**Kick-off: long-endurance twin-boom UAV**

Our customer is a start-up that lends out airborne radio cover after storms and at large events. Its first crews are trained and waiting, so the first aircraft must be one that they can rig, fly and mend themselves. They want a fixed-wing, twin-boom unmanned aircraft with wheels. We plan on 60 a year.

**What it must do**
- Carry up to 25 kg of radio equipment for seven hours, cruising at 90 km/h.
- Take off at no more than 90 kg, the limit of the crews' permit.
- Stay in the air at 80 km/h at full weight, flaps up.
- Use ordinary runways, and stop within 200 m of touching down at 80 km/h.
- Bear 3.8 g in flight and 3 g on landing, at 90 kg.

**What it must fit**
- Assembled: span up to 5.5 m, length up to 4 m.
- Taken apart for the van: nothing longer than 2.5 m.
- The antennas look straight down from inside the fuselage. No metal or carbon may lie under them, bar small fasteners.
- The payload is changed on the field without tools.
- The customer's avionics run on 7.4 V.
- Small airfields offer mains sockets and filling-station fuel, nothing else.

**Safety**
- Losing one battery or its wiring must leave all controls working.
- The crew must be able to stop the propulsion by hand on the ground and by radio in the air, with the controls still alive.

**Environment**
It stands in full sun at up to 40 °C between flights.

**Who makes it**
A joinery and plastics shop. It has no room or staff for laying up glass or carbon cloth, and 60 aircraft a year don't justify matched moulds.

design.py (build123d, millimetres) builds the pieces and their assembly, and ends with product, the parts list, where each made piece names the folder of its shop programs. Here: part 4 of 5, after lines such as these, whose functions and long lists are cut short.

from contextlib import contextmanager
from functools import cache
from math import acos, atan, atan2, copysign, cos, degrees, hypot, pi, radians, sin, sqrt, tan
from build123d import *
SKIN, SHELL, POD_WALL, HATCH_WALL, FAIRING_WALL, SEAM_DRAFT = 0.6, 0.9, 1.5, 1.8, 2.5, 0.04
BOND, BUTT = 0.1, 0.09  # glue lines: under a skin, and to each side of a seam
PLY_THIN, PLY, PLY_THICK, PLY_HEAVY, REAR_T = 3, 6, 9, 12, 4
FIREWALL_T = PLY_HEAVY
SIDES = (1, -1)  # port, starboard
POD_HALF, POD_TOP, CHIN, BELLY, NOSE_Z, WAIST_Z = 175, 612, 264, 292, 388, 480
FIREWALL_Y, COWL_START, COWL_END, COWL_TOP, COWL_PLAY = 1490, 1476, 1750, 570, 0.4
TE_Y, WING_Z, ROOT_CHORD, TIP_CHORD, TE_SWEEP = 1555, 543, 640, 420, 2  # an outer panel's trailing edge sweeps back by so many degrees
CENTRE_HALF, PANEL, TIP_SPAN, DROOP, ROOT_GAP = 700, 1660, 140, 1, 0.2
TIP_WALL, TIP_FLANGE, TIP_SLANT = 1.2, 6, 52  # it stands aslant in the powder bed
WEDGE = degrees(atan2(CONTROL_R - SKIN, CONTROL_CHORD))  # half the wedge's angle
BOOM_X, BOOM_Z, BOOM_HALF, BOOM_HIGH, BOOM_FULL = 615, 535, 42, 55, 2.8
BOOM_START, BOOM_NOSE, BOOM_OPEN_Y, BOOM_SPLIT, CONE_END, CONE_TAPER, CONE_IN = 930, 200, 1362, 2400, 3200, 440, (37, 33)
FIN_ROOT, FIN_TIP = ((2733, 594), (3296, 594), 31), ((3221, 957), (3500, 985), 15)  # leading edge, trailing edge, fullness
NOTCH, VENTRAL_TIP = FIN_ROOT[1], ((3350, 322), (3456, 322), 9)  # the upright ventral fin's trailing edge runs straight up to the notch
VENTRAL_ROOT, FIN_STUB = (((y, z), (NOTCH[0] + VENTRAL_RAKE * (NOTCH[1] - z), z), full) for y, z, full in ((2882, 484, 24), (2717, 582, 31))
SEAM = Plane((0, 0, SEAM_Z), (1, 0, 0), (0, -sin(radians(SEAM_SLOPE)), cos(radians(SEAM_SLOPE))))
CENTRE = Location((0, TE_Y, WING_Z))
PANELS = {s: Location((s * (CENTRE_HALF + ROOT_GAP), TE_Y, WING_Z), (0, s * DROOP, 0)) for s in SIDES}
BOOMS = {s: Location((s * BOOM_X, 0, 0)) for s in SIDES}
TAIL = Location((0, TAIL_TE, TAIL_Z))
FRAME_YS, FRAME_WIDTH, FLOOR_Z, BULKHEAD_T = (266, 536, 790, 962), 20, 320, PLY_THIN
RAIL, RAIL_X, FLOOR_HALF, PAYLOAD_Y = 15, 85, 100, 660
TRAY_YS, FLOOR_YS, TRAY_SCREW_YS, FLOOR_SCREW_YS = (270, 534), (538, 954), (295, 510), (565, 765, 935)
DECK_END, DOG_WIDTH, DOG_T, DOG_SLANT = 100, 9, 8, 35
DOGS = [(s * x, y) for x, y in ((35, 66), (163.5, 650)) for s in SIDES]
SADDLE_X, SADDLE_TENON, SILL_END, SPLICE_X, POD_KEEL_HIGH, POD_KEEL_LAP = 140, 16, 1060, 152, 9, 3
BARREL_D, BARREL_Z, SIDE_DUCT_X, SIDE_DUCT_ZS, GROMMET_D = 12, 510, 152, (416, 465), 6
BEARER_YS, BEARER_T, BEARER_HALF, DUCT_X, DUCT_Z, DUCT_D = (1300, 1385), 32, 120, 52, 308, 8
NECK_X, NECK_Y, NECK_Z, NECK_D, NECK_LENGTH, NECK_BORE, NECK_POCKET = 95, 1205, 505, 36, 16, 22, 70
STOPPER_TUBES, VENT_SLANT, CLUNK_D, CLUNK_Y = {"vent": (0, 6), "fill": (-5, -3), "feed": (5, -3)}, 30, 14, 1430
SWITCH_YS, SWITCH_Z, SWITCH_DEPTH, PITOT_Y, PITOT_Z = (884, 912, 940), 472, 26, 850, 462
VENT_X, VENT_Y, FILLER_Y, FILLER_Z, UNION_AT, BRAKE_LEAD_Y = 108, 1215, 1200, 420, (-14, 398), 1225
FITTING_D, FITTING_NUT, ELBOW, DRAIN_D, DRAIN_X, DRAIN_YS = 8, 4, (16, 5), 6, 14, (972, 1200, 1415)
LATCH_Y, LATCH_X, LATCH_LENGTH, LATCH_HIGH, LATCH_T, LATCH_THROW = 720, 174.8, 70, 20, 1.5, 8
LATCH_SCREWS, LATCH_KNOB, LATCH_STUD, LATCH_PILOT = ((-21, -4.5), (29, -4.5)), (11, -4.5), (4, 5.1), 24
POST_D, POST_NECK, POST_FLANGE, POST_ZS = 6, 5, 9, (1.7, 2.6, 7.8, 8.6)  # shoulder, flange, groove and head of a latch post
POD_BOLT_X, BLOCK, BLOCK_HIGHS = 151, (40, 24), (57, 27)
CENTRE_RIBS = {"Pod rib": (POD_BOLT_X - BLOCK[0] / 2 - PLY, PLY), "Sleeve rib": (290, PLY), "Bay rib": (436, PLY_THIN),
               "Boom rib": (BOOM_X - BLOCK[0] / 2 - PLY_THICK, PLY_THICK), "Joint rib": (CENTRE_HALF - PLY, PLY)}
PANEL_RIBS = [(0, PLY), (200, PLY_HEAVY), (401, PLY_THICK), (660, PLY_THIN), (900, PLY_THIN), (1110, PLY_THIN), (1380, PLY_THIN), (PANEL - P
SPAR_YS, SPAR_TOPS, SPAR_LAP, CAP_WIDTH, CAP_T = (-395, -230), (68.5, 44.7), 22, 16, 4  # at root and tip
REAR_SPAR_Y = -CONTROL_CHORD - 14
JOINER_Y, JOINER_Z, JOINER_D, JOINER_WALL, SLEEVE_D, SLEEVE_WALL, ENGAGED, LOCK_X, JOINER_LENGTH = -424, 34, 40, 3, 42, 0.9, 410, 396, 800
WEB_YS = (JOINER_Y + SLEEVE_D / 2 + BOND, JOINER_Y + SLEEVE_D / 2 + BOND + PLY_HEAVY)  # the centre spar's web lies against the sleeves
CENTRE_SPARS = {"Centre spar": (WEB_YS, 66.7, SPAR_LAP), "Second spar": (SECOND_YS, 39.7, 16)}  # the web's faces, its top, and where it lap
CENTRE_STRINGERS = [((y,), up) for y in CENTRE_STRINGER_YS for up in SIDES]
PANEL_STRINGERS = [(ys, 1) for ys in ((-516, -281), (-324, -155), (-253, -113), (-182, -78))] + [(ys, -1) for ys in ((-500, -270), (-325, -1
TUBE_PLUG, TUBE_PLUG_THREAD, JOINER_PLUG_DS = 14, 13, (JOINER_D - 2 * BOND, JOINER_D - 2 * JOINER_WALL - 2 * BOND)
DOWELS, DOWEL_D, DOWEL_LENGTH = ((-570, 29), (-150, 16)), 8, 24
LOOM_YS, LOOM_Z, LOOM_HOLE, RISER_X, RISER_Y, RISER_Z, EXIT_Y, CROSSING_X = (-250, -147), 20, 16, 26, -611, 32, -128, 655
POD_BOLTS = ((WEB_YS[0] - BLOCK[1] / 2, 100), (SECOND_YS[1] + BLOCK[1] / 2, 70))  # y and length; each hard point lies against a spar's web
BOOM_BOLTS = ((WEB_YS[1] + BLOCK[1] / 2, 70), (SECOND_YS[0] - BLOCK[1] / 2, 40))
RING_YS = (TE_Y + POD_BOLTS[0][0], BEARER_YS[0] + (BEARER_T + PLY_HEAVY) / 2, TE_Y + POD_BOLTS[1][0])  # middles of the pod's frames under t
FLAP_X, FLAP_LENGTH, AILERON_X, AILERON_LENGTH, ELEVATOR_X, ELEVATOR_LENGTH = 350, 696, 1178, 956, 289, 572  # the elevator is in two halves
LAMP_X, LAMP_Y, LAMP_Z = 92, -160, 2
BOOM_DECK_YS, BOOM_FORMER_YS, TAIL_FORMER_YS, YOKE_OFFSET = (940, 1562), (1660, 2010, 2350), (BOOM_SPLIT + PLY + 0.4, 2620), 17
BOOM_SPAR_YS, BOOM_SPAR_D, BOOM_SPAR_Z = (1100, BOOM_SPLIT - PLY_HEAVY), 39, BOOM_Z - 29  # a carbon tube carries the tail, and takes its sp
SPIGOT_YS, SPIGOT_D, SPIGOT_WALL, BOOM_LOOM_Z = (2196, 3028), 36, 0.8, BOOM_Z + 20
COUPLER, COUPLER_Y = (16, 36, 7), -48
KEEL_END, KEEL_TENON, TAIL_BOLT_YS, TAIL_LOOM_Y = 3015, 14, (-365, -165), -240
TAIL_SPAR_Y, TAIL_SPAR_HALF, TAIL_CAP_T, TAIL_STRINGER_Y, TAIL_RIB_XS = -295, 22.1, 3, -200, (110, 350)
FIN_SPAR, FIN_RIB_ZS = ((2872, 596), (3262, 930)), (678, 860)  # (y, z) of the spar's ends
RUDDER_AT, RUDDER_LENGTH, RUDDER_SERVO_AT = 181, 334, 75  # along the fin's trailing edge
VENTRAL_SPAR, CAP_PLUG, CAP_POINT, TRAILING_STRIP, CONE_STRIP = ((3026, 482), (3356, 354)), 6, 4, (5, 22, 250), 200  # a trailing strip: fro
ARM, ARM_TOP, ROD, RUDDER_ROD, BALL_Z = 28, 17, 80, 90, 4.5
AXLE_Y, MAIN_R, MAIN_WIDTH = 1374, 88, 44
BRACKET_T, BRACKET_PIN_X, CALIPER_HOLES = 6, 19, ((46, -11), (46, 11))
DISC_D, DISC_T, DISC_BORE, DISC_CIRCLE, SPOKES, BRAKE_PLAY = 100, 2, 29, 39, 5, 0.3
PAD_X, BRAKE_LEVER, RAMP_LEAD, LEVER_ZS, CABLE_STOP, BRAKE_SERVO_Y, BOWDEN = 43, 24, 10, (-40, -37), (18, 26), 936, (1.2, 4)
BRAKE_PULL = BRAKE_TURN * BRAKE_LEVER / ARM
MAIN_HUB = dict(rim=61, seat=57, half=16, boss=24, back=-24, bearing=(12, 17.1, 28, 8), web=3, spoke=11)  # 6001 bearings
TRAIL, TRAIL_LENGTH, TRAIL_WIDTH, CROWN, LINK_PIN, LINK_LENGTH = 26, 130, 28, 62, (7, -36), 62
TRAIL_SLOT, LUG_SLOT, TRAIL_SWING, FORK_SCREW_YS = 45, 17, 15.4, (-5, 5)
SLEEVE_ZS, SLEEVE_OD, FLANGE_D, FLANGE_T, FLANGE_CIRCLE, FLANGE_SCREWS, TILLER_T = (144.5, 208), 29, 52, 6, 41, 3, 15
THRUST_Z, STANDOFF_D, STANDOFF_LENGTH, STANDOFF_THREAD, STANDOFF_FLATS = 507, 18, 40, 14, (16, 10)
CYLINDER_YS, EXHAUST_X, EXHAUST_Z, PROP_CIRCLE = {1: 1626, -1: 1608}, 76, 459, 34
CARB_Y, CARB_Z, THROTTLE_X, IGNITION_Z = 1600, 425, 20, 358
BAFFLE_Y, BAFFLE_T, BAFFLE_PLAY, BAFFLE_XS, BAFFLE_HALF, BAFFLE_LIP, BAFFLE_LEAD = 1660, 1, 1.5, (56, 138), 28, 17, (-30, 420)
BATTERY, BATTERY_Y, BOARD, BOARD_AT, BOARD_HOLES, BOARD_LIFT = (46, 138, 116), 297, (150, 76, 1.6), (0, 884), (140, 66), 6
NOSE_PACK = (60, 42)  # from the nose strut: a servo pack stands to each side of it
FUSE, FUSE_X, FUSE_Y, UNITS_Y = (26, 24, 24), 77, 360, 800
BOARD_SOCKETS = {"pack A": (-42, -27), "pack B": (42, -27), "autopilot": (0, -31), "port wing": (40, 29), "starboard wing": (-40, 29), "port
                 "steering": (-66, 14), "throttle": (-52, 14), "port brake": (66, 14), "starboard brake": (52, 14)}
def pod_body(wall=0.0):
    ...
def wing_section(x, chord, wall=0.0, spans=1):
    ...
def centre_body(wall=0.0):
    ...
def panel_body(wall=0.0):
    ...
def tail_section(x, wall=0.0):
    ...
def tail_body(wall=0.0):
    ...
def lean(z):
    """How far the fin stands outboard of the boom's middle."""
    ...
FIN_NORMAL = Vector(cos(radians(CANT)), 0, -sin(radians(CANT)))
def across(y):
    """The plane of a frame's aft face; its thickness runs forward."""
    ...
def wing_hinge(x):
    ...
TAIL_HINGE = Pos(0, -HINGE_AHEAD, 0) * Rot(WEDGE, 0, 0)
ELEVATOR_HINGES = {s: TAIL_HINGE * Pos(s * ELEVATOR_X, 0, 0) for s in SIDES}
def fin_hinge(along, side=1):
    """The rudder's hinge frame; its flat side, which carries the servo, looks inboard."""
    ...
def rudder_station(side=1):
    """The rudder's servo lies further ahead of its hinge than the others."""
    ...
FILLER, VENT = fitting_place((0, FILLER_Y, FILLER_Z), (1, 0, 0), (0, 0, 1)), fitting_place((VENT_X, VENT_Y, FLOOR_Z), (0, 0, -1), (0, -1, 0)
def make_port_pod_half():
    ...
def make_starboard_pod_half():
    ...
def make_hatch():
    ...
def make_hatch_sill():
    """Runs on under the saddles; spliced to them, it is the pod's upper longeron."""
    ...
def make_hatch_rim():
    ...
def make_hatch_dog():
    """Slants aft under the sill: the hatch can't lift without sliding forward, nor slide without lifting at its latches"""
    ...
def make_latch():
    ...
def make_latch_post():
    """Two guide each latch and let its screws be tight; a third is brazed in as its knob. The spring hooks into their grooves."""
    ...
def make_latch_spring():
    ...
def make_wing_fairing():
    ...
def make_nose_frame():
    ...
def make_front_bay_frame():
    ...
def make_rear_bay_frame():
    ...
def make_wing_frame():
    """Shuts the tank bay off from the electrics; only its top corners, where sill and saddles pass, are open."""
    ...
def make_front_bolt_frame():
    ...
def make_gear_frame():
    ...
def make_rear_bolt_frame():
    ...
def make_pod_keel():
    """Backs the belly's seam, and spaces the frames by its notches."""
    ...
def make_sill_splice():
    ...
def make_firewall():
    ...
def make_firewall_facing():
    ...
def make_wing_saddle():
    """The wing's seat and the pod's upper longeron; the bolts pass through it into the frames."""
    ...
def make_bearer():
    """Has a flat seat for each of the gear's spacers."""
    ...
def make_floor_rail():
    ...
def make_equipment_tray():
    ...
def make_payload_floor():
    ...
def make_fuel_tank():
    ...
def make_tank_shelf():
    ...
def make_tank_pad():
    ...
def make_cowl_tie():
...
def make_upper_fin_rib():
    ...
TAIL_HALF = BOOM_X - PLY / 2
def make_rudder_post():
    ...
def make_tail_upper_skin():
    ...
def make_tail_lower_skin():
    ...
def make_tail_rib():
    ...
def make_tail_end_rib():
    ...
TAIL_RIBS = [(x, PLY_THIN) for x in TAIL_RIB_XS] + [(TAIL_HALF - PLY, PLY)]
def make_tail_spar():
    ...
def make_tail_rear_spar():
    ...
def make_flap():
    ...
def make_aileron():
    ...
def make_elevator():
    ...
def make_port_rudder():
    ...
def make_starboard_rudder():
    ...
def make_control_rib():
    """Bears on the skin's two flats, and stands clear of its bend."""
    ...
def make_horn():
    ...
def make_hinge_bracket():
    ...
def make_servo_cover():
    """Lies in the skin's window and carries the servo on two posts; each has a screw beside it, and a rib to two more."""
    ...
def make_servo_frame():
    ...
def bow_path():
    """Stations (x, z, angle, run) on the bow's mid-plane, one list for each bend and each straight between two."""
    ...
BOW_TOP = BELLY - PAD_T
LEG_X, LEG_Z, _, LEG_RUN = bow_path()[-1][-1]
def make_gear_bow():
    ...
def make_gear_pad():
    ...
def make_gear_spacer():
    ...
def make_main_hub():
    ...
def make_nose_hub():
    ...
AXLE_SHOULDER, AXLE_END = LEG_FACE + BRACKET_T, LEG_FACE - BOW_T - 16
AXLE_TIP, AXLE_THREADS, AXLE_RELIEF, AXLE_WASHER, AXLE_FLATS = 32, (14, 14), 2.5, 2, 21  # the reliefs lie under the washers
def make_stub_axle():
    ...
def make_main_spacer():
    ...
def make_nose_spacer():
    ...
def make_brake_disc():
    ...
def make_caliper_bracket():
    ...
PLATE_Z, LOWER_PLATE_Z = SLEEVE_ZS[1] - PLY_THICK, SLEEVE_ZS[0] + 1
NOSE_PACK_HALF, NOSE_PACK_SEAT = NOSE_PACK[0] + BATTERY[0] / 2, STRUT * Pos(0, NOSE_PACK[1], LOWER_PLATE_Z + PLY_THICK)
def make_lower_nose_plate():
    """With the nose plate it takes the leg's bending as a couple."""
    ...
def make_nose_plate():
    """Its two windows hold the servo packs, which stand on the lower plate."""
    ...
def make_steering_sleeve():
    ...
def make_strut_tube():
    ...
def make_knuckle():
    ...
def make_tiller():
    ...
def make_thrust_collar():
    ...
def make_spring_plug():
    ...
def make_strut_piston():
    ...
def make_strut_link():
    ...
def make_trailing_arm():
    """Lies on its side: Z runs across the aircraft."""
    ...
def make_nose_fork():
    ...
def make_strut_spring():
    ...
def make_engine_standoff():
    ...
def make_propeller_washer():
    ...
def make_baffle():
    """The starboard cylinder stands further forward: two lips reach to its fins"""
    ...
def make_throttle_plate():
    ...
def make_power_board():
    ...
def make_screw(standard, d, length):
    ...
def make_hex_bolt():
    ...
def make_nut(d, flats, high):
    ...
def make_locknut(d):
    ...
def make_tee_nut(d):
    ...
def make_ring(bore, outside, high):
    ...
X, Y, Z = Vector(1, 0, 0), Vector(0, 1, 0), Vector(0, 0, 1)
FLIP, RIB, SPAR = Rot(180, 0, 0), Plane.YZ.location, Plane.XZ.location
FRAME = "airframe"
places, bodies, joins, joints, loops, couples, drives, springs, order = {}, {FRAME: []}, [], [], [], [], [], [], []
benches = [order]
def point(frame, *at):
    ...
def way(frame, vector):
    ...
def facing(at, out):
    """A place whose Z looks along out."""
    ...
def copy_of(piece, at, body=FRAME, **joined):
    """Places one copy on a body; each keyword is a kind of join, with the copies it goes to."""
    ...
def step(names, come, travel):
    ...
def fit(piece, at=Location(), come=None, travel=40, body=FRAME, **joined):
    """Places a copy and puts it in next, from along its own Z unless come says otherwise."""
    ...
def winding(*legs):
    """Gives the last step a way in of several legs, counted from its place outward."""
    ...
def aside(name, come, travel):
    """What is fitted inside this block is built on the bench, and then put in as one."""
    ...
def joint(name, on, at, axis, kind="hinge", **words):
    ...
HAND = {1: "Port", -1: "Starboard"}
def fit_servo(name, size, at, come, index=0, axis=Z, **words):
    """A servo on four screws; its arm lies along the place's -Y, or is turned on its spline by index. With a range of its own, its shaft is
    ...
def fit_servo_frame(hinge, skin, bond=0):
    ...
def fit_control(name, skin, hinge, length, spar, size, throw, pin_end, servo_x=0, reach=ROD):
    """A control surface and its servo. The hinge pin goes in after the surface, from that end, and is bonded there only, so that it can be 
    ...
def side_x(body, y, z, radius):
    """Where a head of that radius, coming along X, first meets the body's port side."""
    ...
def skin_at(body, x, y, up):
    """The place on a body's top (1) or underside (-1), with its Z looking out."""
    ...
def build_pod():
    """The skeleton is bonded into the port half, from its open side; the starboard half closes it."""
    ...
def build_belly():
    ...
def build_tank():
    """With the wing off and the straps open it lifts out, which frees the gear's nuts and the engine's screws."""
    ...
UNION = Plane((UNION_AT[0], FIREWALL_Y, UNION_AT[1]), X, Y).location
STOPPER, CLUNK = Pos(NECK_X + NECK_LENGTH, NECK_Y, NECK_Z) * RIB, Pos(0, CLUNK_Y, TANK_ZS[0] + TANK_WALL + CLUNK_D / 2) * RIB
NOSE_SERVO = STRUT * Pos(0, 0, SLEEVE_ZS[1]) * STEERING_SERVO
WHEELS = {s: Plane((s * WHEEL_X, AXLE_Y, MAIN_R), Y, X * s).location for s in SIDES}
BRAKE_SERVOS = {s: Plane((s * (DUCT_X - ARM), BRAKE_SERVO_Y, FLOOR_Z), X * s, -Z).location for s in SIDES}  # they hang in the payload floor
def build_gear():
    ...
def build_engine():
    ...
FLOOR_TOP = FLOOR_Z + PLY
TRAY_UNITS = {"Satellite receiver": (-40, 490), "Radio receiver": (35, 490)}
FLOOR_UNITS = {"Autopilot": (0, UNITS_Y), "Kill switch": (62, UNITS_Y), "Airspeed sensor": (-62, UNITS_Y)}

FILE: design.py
def build_equipment():
    packs = [fit("Battery", NOSE_PACK_SEAT * Pos(s * NOSE_PACK[0], 0, 0), travel=300, glue="Lower nose plate-1") for s in SIDES]
    order.append({"put": [copy_of("Nose strap", NOSE_PACK_SEAT, tie=["Lower nose plate-1", *packs])], "in_place": "tied"})
    with aside("equipment tray", Z, 300):
        tray = fit("Equipment tray", Pos(0, 0, FLOOR_Z))
        pack = fit("Battery", Pos(0, BATTERY_Y, FLOOR_TOP) * Rot(0, 0, 90), glue=tray)
        for k in (-1, 0, 1):
            fit("Servo fuse" if k else "Ignition fuse", Pos(k * FUSE_X, FUSE_Y, FLOOR_TOP), glue=tray)
        benches[-1].append({"put": [copy_of("Battery strap", Pos(0, BATTERY_Y, 0), tie=[tray, pack])], "in_place": "tied"})
        for name, at in TRAY_UNITS.items():
            fit(name, Pos(*at, FLOOR_TOP), glue=tray)
    with aside("payload floor", Z, 300):
        floor = fit("Payload floor", Pos(0, 0, FLOOR_Z))
        for s, at in BRAKE_SERVOS.items():
            brake = f"{HAND[s].lower()} brake"
            fit_servo(brake, "Small", at, -Z, 90, Z * s, range=[0, BRAKE_PULL])
            couples.append({"follows": brake, "drive": f"{brake} servo", "ratio": ARM / BRAKE_LEVER, "cable": True})
        damper = fit("Damper pad", Pos(*FLOOR_UNITS["Autopilot"], FLOOR_TOP), glue=floor)
        for name, at in FLOOR_UNITS.items():
            fit(name, Pos(*at, FLOOR_TOP + 5 * (name == "Autopilot")), glue=damper if name == "Autopilot" else floor)
        posts = [Pos(*BOARD_AT, FLOOR_TOP) * at for at in GridLocations(*BOARD_HOLES, 2, 2).local_locations]
        step([copy_of("Tee nut M3", at * Pos(0, 0, -PLY) * FLIP, glue=floor) for at in posts], -Z, 20)
        step([copy_of("Board spacer", at) for at in posts], Z, 20)
        fit("Power board", Pos(*BOARD_AT, FLOOR_TOP + BOARD_LIFT))
        step([copy_of("Screw M3x16", at * Pos(0, 0, BOARD_LIFT + BOARD[2])) for at in posts], Z, 30)
    winding(Z * 60, Y * -40, Z * 250)
    step([copy_of("Tapping screw", Pos(s * RAIL_X, y, FLOOR_TOP)) for s in SIDES for y in TRAY_SCREW_YS + FLOOR_SCREW_YS], Z, 20)
    for y in SWITCH_YS:
        seat = Pos(side_x(pod_body(), y, SWITCH_Z, 9), y, SWITCH_Z) * RIB
        fit("Switch", seat)
        winding(X * -80, Z * 200)
        fit("Switch nut", seat)
    fit("Pitot tube", Pos(side_x(pod_body(), PITOT_Y, PITOT_Z, 8), PITOT_Y, PITOT_Z) * Rot(0, 90, 0), glue="Port pod half-1")


def rib_place(frame, side, x, thick):
    return frame * Pos(x if side > 0 else -x - thick, 0, 0) * RIB


def joiner_place(side, out):
    """On the joiner's axis at the panel's root: Z along the span, toward out, and X up."""
    return PANELS[side] * Plane((0, JOINER_Y, JOINER_Z), Z, X * out).location


def handed_place(frame, side, plane):
    """The place of a plane of the port side, on either side. It suits pieces that are symmetric about their own YZ plane."""
    return frame * Plane(*((side * v.X, v.Y, v.Z) for v in (plane.origin, plane.x_dir * side, plane.z_dir))).location


def fit_stringer(piece, at, up, held):
    """A lower one is laid on its skin, an upper one into the ribs' notches."""
    return fit(piece, at, way(at, Z * -up), glue=held)


def build_centre_wing():
    stringers = lambda side, held: [fit_stringer("Centre stringer", CENTRE * stringer_plane(ys, up, centre_body).location, up, held) for ys, up in CENTRE_STRINGERS if up == side]
    with aside("centre wing", Z, 120):
        skin = fit("Centre lower skin", CENTRE)
        for s in SIDES:
            fit("Loom grommet", CENTRE * skin_at(centre_body(), s * RISER_X, RISER_Y, -1), snap=skin)
        nose = fit("Centre nose strip", CENTRE * Pos(nose_of(wing_section(0, ROOT_CHORD, SKIN + BOND))), glue=skin)
        lower = stringers(-1, skin)
        caps = [fit(f"{name} cap", CENTRE * Pos(0, sum(ys) / 2, SKIN), glue=skin) for name, (ys, _, _) in CENTRE_SPARS.items()]
        laid = dict(come=Z, travel=90, glue=[skin, nose, *lower])
        sides = {s: {name: fit(name, rib_place(CENTRE, s, *size), **laid) for name, size in CENTRE_RIBS.items()} for s in SIDES}
        ribs = [fit("Middle rib", rib_place(CENTRE, 1, -PLY_THIN / 2, PLY_THIN), **laid), *sides[1].values(), *sides[-1].values()]
        webs, upper = [], stringers(1, ribs)
        for cap, (name, (ys, top, _)) in zip(caps, CENTRE_SPARS.items()):
            webs.append(fit(name, CENTRE * Pos(0, sum(ys) / 2, 0) * SPAR, Z, 90, glue=[cap, *ribs]))
            upper.append(fit(f"{name} cap", CENTRE * Pos(0, sum(ys) / 2, top), glue=webs[-1]))
        spar = fit("Centre rear spar", CENTRE * Pos(0, REAR_SPAR_Y - REAR_T / 2, 0) * SPAR, Z, glue=[skin, *ribs])
        for s, side in sides.items():
            for x, bolts, rib in ((POD_BOLT_X, POD_BOLTS, "Pod rib"), (BOOM_X, BOOM_BOLTS, "Boom rib")):
                for name, (y, _), web in zip(("Front hard point", "Rear hard point"), bolts, webs):
                    fit(name, CENTRE * Pos(s * x, y, SKIN), travel=90, glue=[skin, side[rib], web])
            fit("Joiner sleeve", joiner_place(s, -s), way(PANELS[s], X * s), 430, glue=[webs[0], *list(side.values())[1:]])
            fit("Loom socket", CENTRE * facing((s * CENTRE_HALF, LOOM_YS[0], LOOM_Z), X * -s), glue=side["Joint rib"])
        top = fit("Centre upper skin", CENTRE, travel=90, glue=[skin, nose, spar, *upper, *ribs])
        for s in SIDES:
            fit("Loom grommet", CENTRE * skin_at(centre_body(), s * BOOM_X, EXIT_Y, 1), snap=top)
        fit("Wing fairing", glue=top)
    for s in SIDES:
        bolt_wing(s * POD_BOLT_X, POD_BOLTS)


def bolt_wing(x, bolts):
    for (y, length), high in zip(bolts, BLOCK_HIGHS):
        fit("Washer M6", CENTRE * Pos(x, y, SKIN + high))
        fit(f"Screw M6x{length}", CENTRE * Pos(x, y, SKIN + high + 1.6), travel=130)


def coupler_place(side):
    return CENTRE * Pos(skin_at(centre_body(), side * BOOM_X, COUPLER_Y, 1).position) * Rot(-2 * WEDGE, 0, 0)


def build_booms():
    """A boom slides on from behind; its lead is plugged on top of the wing first, and the spare length goes back into it."""
    yokes = [TE_Y + y + k * YOKE_OFFSET + PLY_HEAVY / 2 for y, _ in BOOM_BOLTS for k in (-1, 1)]
    for s, boom in BOOMS.items():
        fit("Loom coupler", coupler_place(s), glue="Centre upper skin-1")  # it lies in a self-adhesive clip, and pulls out of it
        with aside(f"{HAND[s]} boom", Y, 660):
            shell = fit("Left boom shell", boom)
            strips = [fit("Seam strip", boom * Pos(0, 0, BOOM_Z + up * STRIP_RISE) * Rot(0, 90 - 90 * up, 0), -X, 90, glue=shell) for up in SIDES]
            deck = fit("Boom deck", boom * Pos(0, 0, WING_Z - PLY_THICK), -X, 90, glue=shell)
            for y, _ in BOOM_BOLTS:
                fit("Tee nut M6", boom * Pos(0, TE_Y + y, WING_Z - PLY_THICK) * FLIP, travel=12, glue=deck)
            with aside(f"{HAND[s]} boom spar", -X, 90):
                spar = fit("Boom spar", boom * facing((0, BOOM_SPAR_YS[0], BOOM_SPAR_Z), Y))
                formers = [fit("Boom yoke", boom * across(y).location, Y, BOOM_SPLIT - y + 10, glue=[spar, shell, deck]) for y in yokes]
                formers += [fit("Boom former", boom * across(y).location, Y, BOOM_SPLIT - y + 10, glue=[spar, shell, *strips]) for y in BOOM_FORMER_YS]
            with aside(f"{HAND[s]} joint former", -X, 90):
                formers.append(fit("Joint former", boom * across(BOOM_SPLIT).location, glue=[shell, spar]))
                fit("Boom socket", boom * facing((0, BOOM_SPLIT, BOOM_LOOM_Z), -Y), glue=formers[-1])
            fit("Right boom shell", boom, -X, 90, glue=[shell, deck, *strips, *formers])
        bolt_wing(s * BOOM_X, BOOM_BOLTS)


def build_fin_skeleton(side):
    """Keel and fin stand on the spigot, and each member is tenoned into the next."""
    boom, over = BOOMS[side], Rot(0, 90 - 90 * side, 0)  # to starboard the plates are turned over
    joined = boom * Pos(0, SPIGOT_SCREW_Y, BOOM_SPAR_Z) * Rot(-90, 0, 0)
    spigot = fit("Boom spigot", joined)
    fit("Spigot plug", joined, -Y, 220, glue=spigot)
    formers = [fit("Tail former", boom * across(y).location, Y, SPIGOT_YS[1] - y + 20, glue=spigot) for y in TAIL_FORMER_YS]
    fit("Loom plug", boom * facing((0, TAIL_FORMER_YS[0] - PLY, BOOM_LOOM_Z), Y), glue=formers[0])
    keel = fit("Tail keel", boom * RIB, Y, glue=[spigot, formers[1]])
    frame = fit("Fin frame", boom * across(KEEL_END + PLY_THICK / 2).location * over, Y, glue=[spigot, keel])
    spar = fit("Fin spar", handed_place(boom, side, FIN_SPAR_PLANE) * over, Vector(side * FIN_UP.X, 0, FIN_UP.Z), glue=frame)
    ribs = [fit(name, handed_place(boom, side, fin_rib_plane(z)) * over, Y, glue=held) for name, z, held in zip(("Lower fin rib", "Upper fin rib"), FIN_RIB_ZS, (frame, spar))]
    roots = [fit(name, boom * Pos(0, 0, NOTCH[1]) * over, X * side, 90, glue=frame) for name in ("Front root rib", "Rear root rib")]
    hinge = boom * fin_hinge(RUDDER_AT, side)
    return [*formers, keel, frame], roots, [frame, *roots, spar, *ribs, fit("Rudder post", hinge * POST * over, way(hinge, Y), glue=ribs)]


def build_fin(side):
    """The cone's halves close round the skeleton, then the fin's skins. A strip, rib or plug lies behind every seam."""
    boom, hand, out, over = BOOMS[side], HAND[side], X * side, Rot(0, 90 - 90 * side, 0)
    square, leading_edge = Vector(side * FIN_NORMAL.X, 0, FIN_NORMAL.Z), handed_place(boom, side, blade_nose(FIN_ROOT, FIN_TIP, SKIN)[0])
    half = fit(f"{hand} inner cone half", boom)
    laid = dict(come=out, travel=90, glue=half)
    edge = trailing_edge(VENTRAL_ROOT, VENTRAL_TIP)
    strips = [(sum(TAIL_FORMER_YS) / 2 - PLY / 2, up, 0) for up in SIDES] + [(TAIL_FORMER_YS[1] + CONE_STRIP / 2 + 1, -1, 2 * BOND)]
    backing = [fit("Cone seam strip", boom * Pos(0, y, BOOM_Z + up * STRIP_RISE + lift) * Rot(0, 90 - 90 * up, 0), **laid) for y, up, lift in strips]
    backing += [fit("Ventral nose strip", handed_place(boom, side, blade_nose(VENTRAL_ROOT, VENTRAL_TIP, SHELL)[0]), **laid),
                fit("Ventral trailing strip", handed_place(boom, side, Plane(edge.origin + edge.x_dir * 10, edge.x_dir, edge.z_dir)), **laid),
                fit("Ventral spar", handed_place(boom, side, VENTRAL_SPAR_PLANE) * over, **laid), fit(f"{hand} tail skid", boom, **laid)]
    with aside(f"{hand} fin skeleton", out, 90):
        in_cone, roots, in_fin = build_fin_skeleton(side)
    joins.extend([member, half, "glue"] for member in in_cone)
    fit(f"{hand} outer cone half", boom, out, 90, glue=[half, *backing, *in_cone, *roots])
    with aside(f"{hand} fin skin", -square, 90):
        skin = fit(f"{hand} inner fin shell", leading_edge, glue=in_fin)
        fit_servo_frame(boom * rudder_station(side), skin, BOND)
        backing = [fit("Fin nose strip", leading_edge, square, glue=skin), fit(f"{hand} fin tip", boom, square, glue=skin)]
    fit(f"{hand} outer fin shell", leading_edge, out, 90, glue=[skin, *backing, *in_fin])
    fit_control(f"{hand.lower()} rudder", f"{hand} rudder", boom * fin_hinge(RUDDER_AT, side), RUDDER_LENGTH, in_fin[-1], "Small", (-25, 25), -side, side * (RUDDER_AT - RUDDER_SERVO_AT), RUDDER_ROD)


def build_tail():
    with aside("tail", Y, 260):
        skin = fit("Tail lower skin", TAIL)
        for hinge in ELEVATOR_HINGES.values():
            fit_servo_frame(TAIL * hinge, skin)
        nose = fit("Tail nose strip", TAIL * Pos(nose_of(tail_section(0, SKIN + BOND))), glue=skin)
        cap = fit("Tail spar cap", TAIL * Pos(0, TAIL_SPAR_Y, -TAIL_SPAR_HALF - TAIL_CAP_T), glue=skin)
        ribs = []
        for s in SIDES:
            ribs += [fit("Tail rib" if thick == PLY_THIN else "Tail end rib", rib_place(TAIL, s, x, thick), Z, glue=[skin, nose]) for x, thick in TAIL_RIBS]
            for y in TAIL_BOLT_YS:
                fit("Tee nut M4", TAIL * facing((s * (TAIL_HALF - PLY), y, 0), X * -s), glue=ribs[-1])
        web = fit("Tail spar", TAIL * Pos(0, TAIL_SPAR_Y, 0) * SPAR, Z, 60, glue=[cap, *ribs])
        cap = fit("Tail spar cap", TAIL * Pos(0, TAIL_SPAR_Y, TAIL_SPAR_HALF), glue=web)
        stringer = fit_stringer("Tail stringer", TAIL * stringer_plane((TAIL_STRINGER_Y,), 1, tail_body).location, 1, ribs)
        spar = fit("Tail rear spar", TAIL * TAIL_HINGE * POST, way(TAIL_HINGE, Z), glue=[skin, *ribs])
        fit("Tail upper skin", TAIL, glue=[skin, nose, cap, stringer, spar, *ribs])
        for s, hinge in ELEVATOR_HINGES.items():
            fit_control(f"{HAND[s].lower()} elevator", "Elevator", TAIL * hinge, ELEVATOR_LENGTH, spar, "Medium", (-60, 44), s)  # the rods alone would go so far, but at 48 up the servo's arm meets its cover; the autopilot keeps to 25 each way
        for s in SIDES:
            out = X * s
            with aside(f"{HAND[s]} fin", out, 80):
                build_fin(s)
            step([copy_of("Button screw M4x16", TAIL * facing((s * (TAIL_HALF + PLY), y, 0), out)) for y in TAIL_BOLT_YS], out, 70)
    for boom in BOOMS.values():
        for s in SIDES:
            fit("Button screw M4x30", boom * facing((s * HEAD_SEAT_X, SPIGOT_SCREW_Y, BOOM_SPAR_Z), X * s))


def panel_stringers(side, skin, held):
    planes = [stringer_plane(ys, up, panel_body) for ys, up in PANEL_STRINGERS if up == skin]
    return [fit_stringer("Panel stringer", handed_place(PANELS[side], side, plane) * Pos(side * PANEL / 2, 0, 0), skin, held) for plane in planes]


def build_outer_wings():
    for s, panel in PANELS.items():
        up, out, side, leading_edge = way(panel, Z), way(panel, X * s), HAND[s].lower(), handed_place(panel, s, panel_nose())
        run = Vector(s * PANEL, SPAR_YS[1] - SPAR_YS[0], 0)
        slope, middle = run + Z * (SPAR_TOPS[1] - SPAR_TOPS[0]), Vector(0, SPAR_YS[0], 0) + run / 2
        with aside(f"{side} wing", out, 430):
            skin = fit(f"{HAND[s]} lower skin", leading_edge)
            for x in (FLAP_X, AILERON_X):
                fit_servo_frame(panel * wing_hinge(s * x), skin, BOND / 2)
            cap = fit("Panel spar cap", panel * Plane(middle + Z * SKIN, run, Z).location, glue=skin)
            nose = fit("Panel nose strip", leading_edge, glue=skin)
            lower = panel_stringers(s, -1, skin)
            ribs = [fit(f"Panel rib {letter}", rib_place(panel, s, *size), up, 90, glue=[skin, *lower * (letter < "H")]) for letter, size in zip("ABCDEFGH", PANEL_RIBS)]
            fit("Loom plug", panel * facing((0, LOOM_YS[0], LOOM_Z), X * s), glue=ribs[0])
            web = fit("Panel spar", panel * Plane((0, SPAR_YS[0], 0), run, run.cross(Z)).location, up, 90, glue=[cap, *ribs])
            fit("Web doubler", panel * Plane((0, SPAR_YS[0], 0), run, run.cross(Z)).location * Pos(PLY * tan(SPAR_SWEEP), 0, -s * PLY), up, 90, glue=[web, cap, ribs[1]])
            cap = fit("Panel spar cap", panel * Plane(middle + Z * sum(SPAR_TOPS) / 2, slope, slope.cross(Z.cross(run))).location, glue=web)
            upper = panel_stringers(s, 1, ribs[:-1])
            spar = fit("Panel rear spar", panel * Rot(0, 0, s * TE_SWEEP) * Plane((0, REAR_SPAR_Y - REAR_T / 2, 0), X * s, Y * -s).location, up, glue=[skin, *ribs])
            joiner = fit("Wing joiner", joiner_place(s, s) * Pos(0, 0, TUBE_PLUG / 2 - LOCK_X), -out, 430, glue=ribs[:3])
            fit("Joiner plug", joiner_place(s, s) * Pos(0, 0, -LOCK_X), -out, glue=joiner)
            for y, z in DOWELS:
                fit("Wing dowel", panel * facing((s * DOWEL_LENGTH / 2, y, z), X * -s), glue=ribs[0])
            top = fit(f"{HAND[s]} upper skin", leading_edge, up, 90, glue=[skin, nose, cap, spar, *upper, *ribs])
            with aside(f"{side} tip", out, 40):
                tip = fit(f"{HAND[s]} wing tip", panel * Pos(s * PANEL, 0, 0) * Rot(-TIP_SLANT, 0, 0), glue=[ribs[-1], skin, top])
                fit(f"{HAND[s]} light", panel * facing((s * (PANEL + LAMP_X), LAMP_Y, LAMP_Z), X * s), glue=tip)
            fit_control(f"{side} aileron", "Aileron", panel * wing_hinge(s * AILERON_X), AILERON_LENGTH, spar, "Medium", (-20, 20), -s)
            fit_control(f"{side} flap", "Flap", panel * wing_hinge(s * FLAP_X), FLAP_LENGTH, spar, "Medium", (0, 35), -s)
        fit("Button screw M5x12", panel * Pos(-s * LOCK_X, JOINER_Y, JOINER_Z + SLEEVE_D / 2))


def latch_place(side, at, out=0):
    return SEAM.location * facing((side * (LATCH_X + out), LATCH_Y + at[0], at[1]), X * side)


def build_hatch():
    """A spring pulls each latch forward over the hatch's stud."""
    seam = SEAM.location
    slant = Vector(0, -sin(radians(DOG_SLANT)), cos(radians(DOG_SLANT)))
    for s in SIDES:
        name = f"{HAND[s].lower()} latch"
        with aside(name, X * s, 40):
            plate = fit("Latch", seam * Pos(s * (LATCH_X + LATCH_T / 2), LATCH_Y, 0) * RIB, body=name)
            fit("Latch post", latch_place(s, LATCH_KNOB), body=name, braze=plate)
        for at in LATCH_SCREWS:
            fit("Latch post", latch_place(s, at))
            fit("Latch screw", latch_place(s, at, POST_ZS[-1]))
        groove = (POST_ZS[1] + POST_ZS[2]) / 2
        start, end = (latch_place(s, (y + k * POST_NECK / 2, z), groove).position for (y, z), k in ((LATCH_SCREWS[0], 1), (LATCH_KNOB, -1)))
        springs.append({"copy": fit("Latch spring", facing(start, end - start), way(seam, -Z)), "from": [FRAME, list(start)], "to": [name, list(end)]})
        joint(name, FRAME, seam * Pos(s * LATCH_X, LATCH_Y, 0), Y, "slide", range=[0, LATCH_THROW])
    with aside("hatch", way(seam, slant), 60):
        shell = fit("Hatch", seam, body="hatch")
        rim = fit("Hatch rim", seam, way(seam, -Z), body="hatch", glue=shell)
        for at in DOGS:
            fit("Hatch dog", seam * Pos(*at) * RIB, way(seam, -Z), body="hatch", glue=rim)
    for s in SIDES:
        fit("Tapping screw", latch_place(s, LATCH_STUD, LATCH_T + 0.3), body="hatch")
    joint("hatch", FRAME, seam * Pos(0, DOGS[0][1], 0), slant, "slide", range=[0, 120], loose=True, after={"port latch": LATCH_THROW, "starboard latch": LATCH_THROW})


def placed(piece, shape):
    return [at * shape for at in places[piece]]


def made(material, finish, *names):
    return {name: {"folder": name.lower().replace(" ", "_"), "material": material, "finish": finish} for name in names}


def unit(name, finish, grams, **words):
    return {"bought": name, "finish": finish, "grams": grams, **words}


def thread(d, start, end, male=False):
    return {"male": male, "d": d, "pitch": PITCHES[d], "from": list(start), "to": list(end)}


PITCHES = {3: 0.5, 4: 0.7, 5: 0.8, 6: 1, 8: 1.25, 10: 1.5, 12: 0.75}
ARM_THREAD = thread(3, (0, -ARM, ARM_TOP), (0, -ARM, ARM_TOP - 3))
FITTING_THREAD = thread(FITTING_D, (0, 0, -1.5), (0, 0, FITTING_NUT + 2), True)
ENGINE = "two-stroke petrol engine (motor), opposed twin, 170 cc, 13 kW at 7500 rpm"
CALIPER = "cable-operated disc brake caliper with ball ramp and return spring"

THREADS = {
    "Joiner plug": [thread(5, *[(JOINER_D / 2 - BOND - deep, 0, 0) for deep in (0, TUBE_PLUG_THREAD)])],
    "Spigot plug": [thread(4, *[(s * (SPIGOT_D / 2 - SPIGOT_WALL - deep), 0, 0) for deep in (0, TUBE_PLUG_THREAD)]) for s in SIDES],
    "Main hub": [thread(4, at.position + Z * MAIN_HUB["back"], at.position + Z * (MAIN_HUB["back"] + 10)) for at in PolarLocations(DISC_CIRCLE / 2, SPOKES).local_locations],
    "Stub axle": [thread(10, (0, 0, AXLE_TIP), (0, 0, AXLE_TIP - AXLE_THREADS[0]), True), thread(10, (0, 0, AXLE_END), (0, 0, AXLE_END + AXLE_THREADS[1]), True)],
    "Caliper bracket": [thread(5, (BRACKET_PIN_X, 0, 0), (BRACKET_PIN_X, 0, BRACKET_T))],
    "Steering sleeve": [thread(4, at.position + Z * PLATE_Z, at.position + Z * (PLATE_Z - FLANGE_T)) for at in PolarLocations(FLANGE_CIRCLE / 2, FLANGE_SCREWS).local_locations],
    "Tiller": [thread(3, (-ARM, 0, TILLER_T), (-ARM, 0, 0))],
    "Trailing arm": [thread(4, (y, -CROWN, 0), (y, 10.5 - CROWN, 0)) for y in FORK_SCREW_YS],
    "Engine standoff": [thread(6, (0, 0, 0), (0, 0, STANDOFF_THREAD)), thread(6, (0, 0, STANDOFF_LENGTH), (0, 0, STANDOFF_LENGTH - STANDOFF_THREAD))],
}


def cable(d, finish, *corners, sweep=0):
    """A lead or hose through these corners."""
    corners = [Vector(*c) for c in corners]
    through = []
    for k, (a, b) in enumerate(zip(corners, corners[1:])):
        first, last, along = k == 0, k == len(corners) - 2, (b - a).normalized()
        bend = min(sweep or 5 * d, (b - a).length * (0.9 if first or last else 0.48))
        through += [[FRAME, list(p), list(along)] for p in (a + along * bend * (not first), b - along * bend * (not last))]
    return {"d": d, "finish": finish, "through": through}


def from_board(socket, rise=40):
    x, y = (a + b for a, b in zip(BOARD_AT, BOARD_SOCKETS[socket]))
    return [(x, y, FLOOR_TOP + BOARD_LIFT + BOARD[2] + z) for z in (0, rise)]


def to_servo(hinge, ahead=20):
    return [point(hinge, -16, -ROD - 10 - run, 3 + run / 4) for run in (ahead, 0)]


def on_unit(name, x, y, high, rise=40):
    """The first two corners of a lead that rises from a unit on the payload floor."""
    return [(FLOOR_UNITS[name][0] + x, FLOOR_UNITS[name][1] + y, FLOOR_TOP + high + z) for z in (0, rise)]


def past_tank(z, gap_z):
    """Through the bulkhead's top corner and into line with the frames' starboard ducts, just ahead of the first of them."""
    gap = [(-SADDLE_X - 5, FRAME_YS[3] + run, gap_z) for run in (-26, 30)]
    return [(-100, *gap[0][1:]), *gap, (-SIDE_DUCT_X, RING_YS[0] - 40, z)]


def fuel_lines():
    """All petrol stays behind the bulkhead, in a drained bay; the feed reaches the carburettor between the silencers, in a fire sleeve."""
    hose, duct_z, barb_y = "#d8c040 plastic", SIDE_DUCT_ZS[0], FIREWALL_Y - FIREWALL_T - ELBOW[1]
    stopper = lambda name, *runs: [point(STOPPER, *STOPPER_TUBES[name], run) for run in runs]
    barb = lambda at, wall, run: [point(at, ELBOW[0] + x, 0, -wall - ELBOW[1]) for x in (run, 0)]
    return [
        cable(5, hose, *stopper("feed", -16, -50), (60, CLUNK_Y - 20, 345), *[point(CLUNK, 0, 0, z) for z in (45, 18)]),
        cable(5, hose, *stopper("fill", 14, 54), *barb(FILLER, POD_WALL, 25)),
        cable(5, hose, *stopper("vent", 14, 42), *[(x, VENT_Y - 40, z) for x, z in ((153, NECK_Z), (153, 360), (130, 325))], *barb(VENT, POD_WALL, 24)),
        cable(5, hose, *stopper("feed", 14, 41), (SIDE_DUCT_X, RING_YS[1] - 40, duct_z), (SIDE_DUCT_X, barb_y, duct_z), *barb(UNION, FIREWALL_T, 40)),
        cable(9, "#c8501e plastic", *[point(UNION, 0, 0, z) for z in (14, 50)], *[(UNION_AT[0], CARB_Y - y, CARB_Z - 10) for y in (38, 18)]),
    ]


def brake_cable(s):
    """The wire runs from the servo's arm to the caliper's lever, and its sheath from the bulkhead, through the belly and down the leg to the caliper's lug."""
    brake, (wire, sheath) = f"{HAND[s].lower()} brake", BOWDEN
    duct = [(s * DUCT_X, y, z) for y, z in ((FRAME_YS[3] + 2, DUCT_Z), (BRAKE_LEAD_Y - 17, DUCT_Z), (BRAKE_LEAD_Y + 27, BOW_TOP - 16))]
    leg = [(s * (x - 8 * sin(a)), AXLE_Y - 50 + 110 * run / LEG_RUN, BOW_TOP + z - 8 * cos(a)) for x, z, a, run in bow_path()[2][:6]]
    above, lug, eye = (point(WHEELS[s], PAD_X + BRAKE_LEVER, s * up, sum(LEVER_ZS) / 2) for up in (CABLE_STOP[1] + 28, CABLE_STOP[1], 3))
    core = cable(wire, "steel", point(BRAKE_SERVOS[s], ARM, 0, FLOOR_Z - DUCT_Z + 1), (s * DUCT_X, FRAME_YS[3] - 12, DUCT_Z), *duct[1:], *leg, above, eye, sweep=5 * sheath)
    core["through"][0][0], core["through"][-1][0] = f"{brake} servo", brake
    return [core, cable(sheath, "black plastic", *duct, *leg, above, lug)]


# Supply rails
#   The three packs are alike and lie as far forward as they fit: two beside the nose strut, and one just behind it.
#   Servo rail, 7.4 V, 4 A mean, 56 A with every servo stalled: two 32 Ah packs, either of which lasts the flight and bears the peak
#     > a 60 A fuse and a 60 A switch each, on 6 mm2 leads > power board (J1, J2; one ideal diode each). Every outlet has its own fuse:
#     Flap and aileron servos (5.2 A stalled) and tip lights: 12 A each > J4, J5 > wing looms > root plugs > leads.
#     Rudder (3.3 A) and elevator servos (5.2 A): 10 A each > J6, J7 > couplers on the wing > looms in the booms > boom plugs > leads.
#     Steering (8.2 A): 10 A > J8. Throttle (3.3 A): 5 A > J9. Brake servos (3.3 A): 5 A each > J10, J11.
#     Autopilot, 0.5 A, and its twelve servo signals: 2 A > J3. It feeds 5 V to the satellite receiver, the radio and the airspeed sensor.
#   Ignition rail, 7.4 V, 1 A: third pack > 5 A fuse > outside stop switch > optical kill switch > ignition > plugs; a Hall sensor times it.
#     Opening either switch stops the engine, and the controls stay powered.
def harness():
    lead, power = "black rubber", "#b02020 plastic"
    stop, first, second = ((side_x(pod_body(), y, SWITCH_Z, 9) - SWITCH_DEPTH, y, SWITCH_Z) for y in SWITCH_YS)
    at_switch = lambda switch, z, run=30: [(switch[0] - x, switch[1], switch[2] + z) for x in (run, 0)]
    fused = lambda k: [(k * FUSE_X, FUSE_Y + 6, FLOOR_TOP + FUSE[2] + rise) for rise in (0, 36)]
    packs = {0: (0, BATTERY_Y + BATTERY[0] / 2, 395), **{s: point(NOSE_PACK_SEAT, s * FUSE_X, BATTERY[1] / 2, 80) for s in SIDES}}
    low, high = SIDE_DUCT_ZS
    cables = [
        *[cable(5 if k else 2, pole, (x + side, y, z), (x + side, FUSE_Y - 6, z), (x + side, FUSE_Y - 6, FLOOR_TOP + FUSE[2]))
          for k, (x, y, z) in packs.items() for side, pole in ((3, power), (-3, lead))],
        cable(7, power, *fused(1), (104, 500, 340), (104, SWITCH_YS[2] - 10, 340), *at_switch(second, -9)),
        cable(7, power, *fused(-1), (96, 560, 356), (104, SWITCH_YS[1] - 10, 352), *at_switch(first, -9)),
        cable(7, power, *from_board("pack A", 90), *at_switch(first, 9, 60)),
        cable(7, power, *from_board("pack B", 70), *at_switch(second, 9, 60)),
        cable(3, power, *fused(0), (108, 510, 366), (108, SWITCH_YS[0] - 10, 364), *at_switch(stop, -9)),
        cable(3, power, *on_unit("Kill switch", 4, 12, 9), *at_switch(stop, 9, 50)),
        cable(3, power, *on_unit("Kill switch", -4, 12, 9, 150), *past_tank(low, 518), (-SIDE_DUCT_X, FIREWALL_Y + 14, low), (-64, FIREWALL_Y + 20, low - 10), (-64, FIREWALL_Y + 20, IGNITION_Z - 12), (-35, FIREWALL_Y + 20, IGNITION_Z - 12)),
        cable(3, lead, *from_board("throttle"), (-66, 925, 528), *past_tank(high, 528), (-SIDE_DUCT_X, FIREWALL_Y + 22, high), (-70, FIREWALL_Y + 25, CARB_Z), (THROTTLE_X - 27, FIREWALL_Y + 25, CARB_Z)),
        cable(3, lead, *from_board("steering"), (-92, 850, 340), (-92, 264, 340), (-28, 264, 345), point(NOSE_SERVO, 0, -28, -20), point(NOSE_SERVO, 0, -10, -20)),
        cable(5, lead, *from_board("autopilot", 45), *on_unit("Autopilot", 0, 17, 22, 30)[::-1]),
        cable(3, lead, (-40, 517, 331), (-40, 540, 331), (-76, 570, 331), (-76, UNITS_Y - 32, 334), (-25, UNITS_Y - 32, 338)),
        cable(3, lead, (35, 520, 331), (35, 540, 331), (72, 570, 331), (72, UNITS_Y - 32, 334), (25, UNITS_Y - 32, 338)),
        cable(2, lead, (25, UNITS_Y - 8, 333), (FLOOR_UNITS["Kill switch"][0] - 11, UNITS_Y - 8, 333)),
        cable(2, lead, (-25, UNITS_Y - 8, 335), (FLOOR_UNITS["Airspeed sensor"][0] + 10, UNITS_Y - 8, 335)),
        cable(3, lead, (-10, FIREWALL_Y + 25, 370), (-10, 1540, 370), (-30, 1600, 395), *[(BAFFLE_LEAD[0], BAFFLE_Y + run, BAFFLE_LEAD[1]) for run in (-24, 20)], (0, 1680, 450), (0, 1680, THRUST_Z - 32)),
        cable(4, "clear", *on_unit("Airspeed sensor", 0, 0, 12, 100), (0, PITOT_Y - 10, PITOT_Z), (120, PITOT_Y, PITOT_Z), (POD_HALF - 10, PITOT_Y, PITOT_Z)),
    ]
    for s in SIDES:
        side, panel, boom, coupler = HAND[s].lower(), PANELS[s], BOOMS[s], coupler_place(s)
        for k, name in enumerate(("wing", "tail")):
            x, y = s * (RISER_X + 2.7 - 5.4 * k), LOOM_YS[0] - 3.5 + 7 * k
            start = [*from_board(f"{side} {name}"), *[point(CENTRE, x, *at) for at in ((RISER_Y, -100), (RISER_Y, RISER_Z), (WEB_YS[1] + 40, RISER_Z), (y, LOOM_Z))]]
            to_root = [point(CENTRE, s * (CENTRE_HALF - 18), y, LOOM_Z)]
            inside = ((CROSSING_X, y, LOOM_Z), (CROSSING_X, -182, LOOM_Z), (BOOM_X, -172, 8), (BOOM_X, EXIT_Y - 20, 10), (BOOM_X, EXIT_Y + 15, 43))
            to_boom = [point(CENTRE, s * x, y, z) for x, y, z in inside] + [point(coupler, 0, -COUPLER[1] / 2 - run, COUPLER[2] / 2) for run in (16, 0)]
            cables.append(cable(5, lead, *start, *(to_boom if k else to_root)))
        spare = ((22, 1636, 560), (22, 1636, 526), (24, 1440, 530), (-24, 1440, 530), (-22, 1590, 528), (0, 1625, BOOM_LOOM_Z), (0, BOOM_SPLIT - 24, BOOM_LOOM_Z))
        cables.append(cable(5, lead, *[point(coupler, 0, COUPLER[1] / 2 + run, COUPLER[2] / 2) for run in (0, 30)], *[point(boom, *at) for at in spare]))
        through_ribs = lambda x, y, z: [point(panel, s * run, along_panel(LOOM_YS, run) + y, LOOM_Z + z) for run in (18, x)]
        for x, y in ((FLAP_X, 2), (AILERON_X, -1.2)):
            cables.append(cable(3, lead, *through_ribs(x - 55, y, -1), *to_servo(panel * wing_hinge(s * x))))
        cables.append(cable(2, lead, *through_ribs(PANEL + 10, -1, 2.2), *[point(panel, s * (PANEL + LAMP_X - x), LAMP_Y, LAMP_Z) for x in (30, 4)]))
        astern = lambda z: [point(boom, x, y, BOOM_LOOM_Z + z) for x, y in ((0, BOOM_SPLIT + 18.4), (0, 2636), (s * 18, 2690))]
        up_fin = ((s * 18, 2720, BOOM_Z), (s * 16, KEEL_END - 55, BOOM_Z), (0, KEEL_END - 14, BOOM_LOOM_Z), (0, KEEL_END + 40, BOOM_LOOM_Z), (0, 3085, 590), (s * lean(700), 3092, 700))
        cables.append(cable(3, lead, *astern(-2), *[point(boom, *at) for at in up_fin], *to_servo(boom * rudder_station(s))))
        cables.append(cable(3, lead, *astern(2), *[point(TAIL, x, TAIL_LOOM_Y, 4) for x in (s * (BOOM_X + 22), s * ELEVATOR_X - 16)], *to_servo(TAIL * ELEVATOR_HINGES[s])))
        cables += [cable(3, lead, *from_board(f"{side} brake", 32), *[point(BRAKE_SERVOS[s], 25, 0, z) for z in (-45, -27)]), *brake_cable(s)]
        cables.append(cable(6, "steel", (s * 35, 1503, 370), (s * 118, 1503, 385), (s * 146, 1560, 468), (s * 150, CYLINDER_YS[s] - 40, THRUST_Z), (s * 150, CYLINDER_YS[s] - 10, THRUST_Z)))
    return cables + fuel_lines()


if __name__ == "__main__":
    for build in (build_pod, build_belly, build_gear, build_engine, build_tank, build_equipment, build_centre_wing, build_booms, build_tail, build_outer_wings, build_hatch):
        build()

    assembly = Compound(children=[
        *placed("Port pod half", make_port_pod_half()),  # Port pod half
        *placed("Starboard pod half", make_starboard_pod_half()),  # Starboard pod half
        *placed("Hatch", make_hatch()),  # Hatch
        *placed("Centre upper skin", make_centre_upper_skin()),  # Centre upper skin
        *placed("Centre lower skin", make_centre_lower_skin()),  # Centre lower skin
        *placed("Port upper skin", make_port_upper_skin()),  # Port upper skin
        *placed("Port lower skin", make_port_lower_skin()),  # Port lower skin
        *placed("Starboard upper skin", make_starboard_upper_skin()),  # Starboard upper skin
        *placed("Starboard lower skin", make_starboard_lower_skin()),  # Starboard lower skin
        *placed("Left boom shell", make_left_boom_shell()),  # Left boom shell
        *placed("Right boom shell", make_right_boom_shell()),  # Right boom shell
        *placed("Port outer fin shell", make_port_outer_fin_shell()),  # Port outer fin shell
        *placed("Port inner fin shell", make_port_inner_fin_shell()),  # Port inner fin shell
        *placed("Starboard outer fin shell", make_starboard_outer_fin_shell()),  # Starboard outer fin shell
        *placed("Starboard inner fin shell", make_starboard_inner_fin_shell()),  # Starboard inner fin shell
        *placed("Port outer cone half", make_port_outer_cone_half()),  # Port outer cone half
        *placed("Port inner cone half", make_port_inner_cone_half()),  # Port inner cone half
        *placed("Starboard outer cone half", make_starboard_outer_cone_half()),  # Starboard outer cone half
        *placed("Starboard inner cone half", make_starboard_inner_cone_half()),  # Starboard inner cone half
        *placed("Tail upper skin", make_tail_upper_skin()),  # Tail upper skin
        *placed("Tail lower skin", make_tail_lower_skin()),  # Tail lower skin
        *placed("Flap", make_flap()),  # Flap
        *placed("Aileron", make_aileron()),  # Aileron
        *placed("Elevator", make_elevator()),  # Elevator
        *placed("Port rudder", make_port_rudder()),  # Port rudder
        *placed("Starboard rudder", make_starboard_rudder()),  # Starboard rudder
        *placed("Port cowl half", make_port_cowl_half()),  # Port cowl half
        *placed("Starboard cowl half", make_starboard_cowl_half()),  # Starboard cowl half
        *placed("Wing fairing", make_wing_fairing()),  # Wing fairing
        *placed("Port wing tip", make_port_wing_tip()),  # Port wing tip
        *placed("Starboard wing tip", make_starboard_wing_tip()),  # Starboard wing tip
        *placed("Port fin tip", make_port_fin_tip()),  # Port fin tip
        *placed("Starboard fin tip", make_starboard_fin_tip()),  # Starboard fin tip
        *placed("Port tail skid", make_port_tail_skid()),  # Port tail skid
        *placed("Starboard tail skid", make_starboard_tail_skid()),  # Starboard tail skid
        *placed("Servo cover", make_servo_cover()),  # Servo cover
        *placed("Nose frame", make_nose_frame()),  # Nose frame
        *placed("Front bay frame", make_front_bay_frame()),  # Front bay frame
        *placed("Rear bay frame", make_rear_bay_frame()),  # Rear bay frame
        *placed("Wing frame", make_wing_frame()),  # Wing frame
        *placed("Front bolt frame", make_front_bolt_frame()),  # Front bolt frame
        *placed("Gear frame", make_gear_frame()),  # Gear frame
        *placed("Rear bolt frame", make_rear_bolt_frame()),  # Rear bolt frame
        *placed("Pod keel", make_pod_keel()),  # Pod keel
        *placed("Sill splice", make_sill_splice()),  # Sill splice
        *placed("Firewall facing", make_firewall_facing()),  # Firewall facing
        *placed("Firewall", make_firewall()),  # Firewall
        *placed("Throttle plate", make_throttle_plate()),  # Throttle plate
        *placed("Wing saddle", make_wing_saddle()),  # Wing saddle
        *placed("Tank shelf", make_tank_shelf()),  # Tank shelf
        *placed("Nose plate", make_nose_plate()),  # Nose plate
        *placed("Hatch sill", make_hatch_sill()),  # Hatch sill
        *placed("Hatch rim", make_hatch_rim()),  # Hatch rim
        *placed("Equipment tray", make_equipment_tray()),  # Equipment tray
        *placed("Payload floor", make_payload_floor()),  # Payload floor
        *placed("Pod rib", make_pod_rib()),  # Pod rib
        *placed("Middle rib", make_middle_rib()),  # Middle rib
        *placed("Bay rib", make_bay_rib()),  # Bay rib
        *placed("Sleeve rib", make_sleeve_rib()),  # Sleeve rib
        *placed("Boom rib", make_boom_rib()),  # Boom rib
        *placed("Joint rib", make_joint_rib()),  # Joint rib
        *placed("Panel rib A", make_panel_rib_a()),  # Panel rib A
        *placed("Panel rib B", make_panel_rib_b()),  # Panel rib B
        *placed("Panel rib C", make_panel_rib_c()),  # Panel rib C
        *placed("Panel rib D", make_panel_rib_d()),  # Panel rib D
        *placed("Panel rib E", make_panel_rib_e()),  # Panel rib E
        *placed("Panel rib F", make_panel_rib_f()),  # Panel rib F
        *placed("Panel rib G", make_panel_rib_g()),  # Panel rib G
        *placed("Panel rib H", make_panel_rib_h()),  # Panel rib H
        *placed("Centre spar", make_centre_spar()),  # Centre spar
        *placed("Second spar", make_second_spar()),  # Second spar
        *placed("Centre rear spar", make_centre_rear_spar()),  # Centre rear spar
        *placed("Web doubler", make_web_doubler()),  # Web doubler
        *placed("Panel spar", make_panel_spar()),  # Panel spar
        *placed("Panel rear spar", make_panel_rear_spar()),  # Panel rear spar
        *placed("Boom deck", make_boom_deck()),  # Boom deck
        *placed("Boom former", make_boom_former()),  # Boom former
        *placed("Joint former", make_joint_former()),  # Joint former
        *placed("Tail keel", make_tail_keel()),  # Tail keel
        *placed("Fin spar", make_fin_spar()),  # Fin spar
        *placed("Fin frame", make_fin_frame()),  # Fin frame
        *placed("Lower fin rib", make_lower_fin_rib()),  # Lower fin rib
        *placed("Upper fin rib", make_upper_fin_rib()),  # Upper fin rib
        *placed("Rudder post", make_rudder_post()),  # Rudder post
        *placed("Tail rib", make_tail_rib()),  # Tail rib
        *placed("Tail end rib", make_tail_end_rib()),  # Tail end rib
        *placed("Tail spar", make_tail_spar()),  # Tail spar
        *placed("Tail rear spar", make_tail_rear_spar()),  # Tail rear spar
        *placed("Control rib", make_control_rib()),  # Control rib
        *placed("Servo frame", make_servo_frame()),  # Servo frame
        *placed("Bearer", make_bearer()),  # Bearer
        *placed("Front hard point", make_front_hard_point()),  # Front hard point
        *placed("Rear hard point", make_rear_hard_point()),  # Rear hard point
        *placed("Floor rail", make_floor_rail()),  # Floor rail
        *placed("Centre stringer", make_centre_stringer()),  # Centre stringer
        *placed("Panel stringer", make_panel_stringer()),  # Panel stringer
        *placed("Tail stringer", make_tail_stringer()),  # Tail stringer
        *placed("Centre nose strip", make_centre_nose_strip()),  # Centre nose strip
        *placed("Panel nose strip", make_panel_nose_strip()),  # Panel nose strip
        *placed("Tail nose strip", make_tail_nose_strip()),  # Tail nose strip
        *placed("Fin nose strip", make_fin_nose_strip()),  # Fin nose strip
        *placed("Ventral nose strip", make_ventral_nose_strip()),  # Ventral nose strip
        *placed("Ventral trailing strip", make_ventral_trailing_strip()),  # Ventral trailing strip
        *placed("Ventral spar", make_ventral_spar()),  # Ventral spar
        *placed("Front root rib", make_front_root_rib()),  # Front root rib
        *placed("Rear root rib", make_rear_root_rib()),  # Rear root rib
        *placed("Baffle", make_baffle()),  # Baffle
        *placed("Cone seam strip", make_cone_seam_strip()),  # Cone seam strip
        *placed("Seam strip", make_seam_strip()),  # Seam strip
        *placed("Hinge bracket", make_hinge_bracket()),  # Hinge bracket
        *placed("Horn", make_horn()),  # Horn
        *placed("Hatch dog", make_hatch_dog()),  # Hatch dog
        *placed("Fuel tank", make_fuel_tank()),  # Fuel tank
        *placed("Tank pad", make_tank_pad()),  # Tank pad
        *placed("Gear pad", make_gear_pad()),  # Gear pad
        *placed("Gear bow", make_gear_bow()),  # Gear bow
        *placed("Gear spacer", make_gear_spacer()),  # Gear spacer
        *placed("Wing joiner", make_ring(JOINER_D - 2 * JOINER_WALL, JOINER_D, JOINER_LENGTH)),  # Wing joiner
        *placed("Trailing arm", make_trailing_arm()),  # Trailing arm
        *placed("Strut link", make_strut_link()),  # Strut link
        *placed("Joiner sleeve", make_joiner_sleeve()),  # Joiner sleeve
        *placed("Lower nose plate", make_lower_nose_plate()),  # Lower nose plate
        *placed("Boom yoke", make_boom_yoke()),  # Boom yoke
        *placed("Tail former", make_tail_former()),  # Tail former
        *placed("Joiner plug", make_joiner_plug()),  # Joiner plug
        *placed("Spigot plug", make_spigot_plug()),  # Spigot plug
        *placed("Cowl tie", make_cowl_tie()),  # Cowl tie
        *placed("Boom spigot", make_boom_spigot()),  # Boom spigot
        *placed("Main hub", make_main_hub()),  # Main hub
        *placed("Nose hub", make_nose_hub()),  # Nose hub
        *placed("Main spacer", make_main_spacer()),  # Main spacer
        *placed("Nose spacer", make_nose_spacer()),  # Nose spacer
        *placed("Caliper bracket", make_caliper_bracket()),  # Caliper bracket
        *placed("Steering sleeve", make_steering_sleeve()),  # Steering sleeve
        *placed("Tiller", make_tiller()),  # Tiller
        *placed("Thrust collar", make_thrust_collar()),  # Thrust collar
        *placed("Spring plug", make_spring_plug()),  # Spring plug
        *placed("Engine standoff", make_engine_standoff()),  # Engine standoff
        *placed("Propeller washer", make_propeller_washer()),  # Propeller washer
        *placed("Latch", make_latch()),  # Latch
        *placed("Latch post", make_latch_post()),  # Latch post
        *placed("Latch spring", make_latch_spring()),  # Latch spring
        *placed("Brake disc", make_brake_disc()),  # Brake disc
        *placed("Strut tube", make_strut_tube()),  # Strut tube
        *placed("Knuckle", make_knuckle()),  # Knuckle
        *placed("Nose fork", make_nose_fork()),  # Nose fork
        *placed("Stub axle", make_stub_axle()),  # Stub axle
        *placed("Strut piston", make_strut_piston()),  # Strut piston
        *placed("Strut spring", make_strut_spring()),  # Strut spring
        *placed("Power board", make_power_board()),  # Power board
        *placed("Fin servo cover", make_servo_cover()),  # Fin servo cover
        *placed("Servo screw", make_screw("TAPPING", 2.9, 9.5)),  # Servo screw
        *placed("Tapping screw", make_screw("TAPPING", 2.9, 13)),  # Tapping screw
        *placed("Latch screw", make_screw("TAPPING", 2.9, 19)),  # Latch screw
        *placed("Cover screw", make_screw("TAPPING", 2.2, 9.5)),  # Cover screw
        *placed("Screw M3x16", make_screw("ISO4762", 3, 16)),  # Screw M3x16
        *placed("Screw M5x14", make_screw("ISO4762", 5, 14)),  # Screw M5x14
        *placed("Screw M5x16", make_screw("ISO4762", 5, 16)),  # Screw M5x16
        *placed("Screw M5x40", make_screw("ISO4762", 5, 40)),  # Screw M5x40
        *placed("Screw M5x70", make_screw("ISO4762", 5, 70)),  # Screw M5x70
        *placed("Screw M6x25", make_screw("ISO4762", 6, 25)),  # Screw M6x25
        *placed("Screw M6x40", make_screw("ISO4762", 6, 40)),  # Screw M6x40
        *placed("Screw M6x70", make_screw("ISO4762", 6, 70)),  # Screw M6x70
        *placed("Screw M6x100", make_screw("ISO4762", 6, 100)),  # Screw M6x100
        *placed("Screw M8x45", make_screw("ISO4762", 8, 45)),  # Screw M8x45
        *placed("Button screw M4x10", make_screw("ISO7380", 4, 10)),  # Button screw M4x10
        *placed("Button screw M4x12", make_screw("ISO7380", 4, 12)),  # Button screw M4x12
        *placed("Button screw M4x16", make_screw("ISO7380", 4, 16)),  # Button screw M4x16
        *placed("Button screw M4x30", make_screw("ISO7380", 4, 30)),  # Button screw M4x30
        *placed("Button screw M5x12", make_screw("ISO7380", 5, 12)),  # Button screw M5x12
        *placed("Button screw M8x60", make_screw("ISO7380", 8, 60)),  # Button screw M8x60
        *placed("Hex bolt M6x20", make_hex_bolt()),  # Hex bolt M6x20
        *placed("Jam nut", make_nut(3, 5.5, 2.4)),  # Jam nut
        *placed("Locknut M3", make_locknut(3)),  # Locknut M3
        *placed("Locknut M8", make_locknut(8)),  # Locknut M8
        *placed("Locknut M10", make_locknut(10)),  # Locknut M10
        *placed("Tee nut M4", make_tee_nut(4)),  # Tee nut M4
        *placed("Tee nut M6", make_tee_nut(6)),  # Tee nut M6
        *placed("Tee nut M8", make_tee_nut(8)),  # Tee nut M8
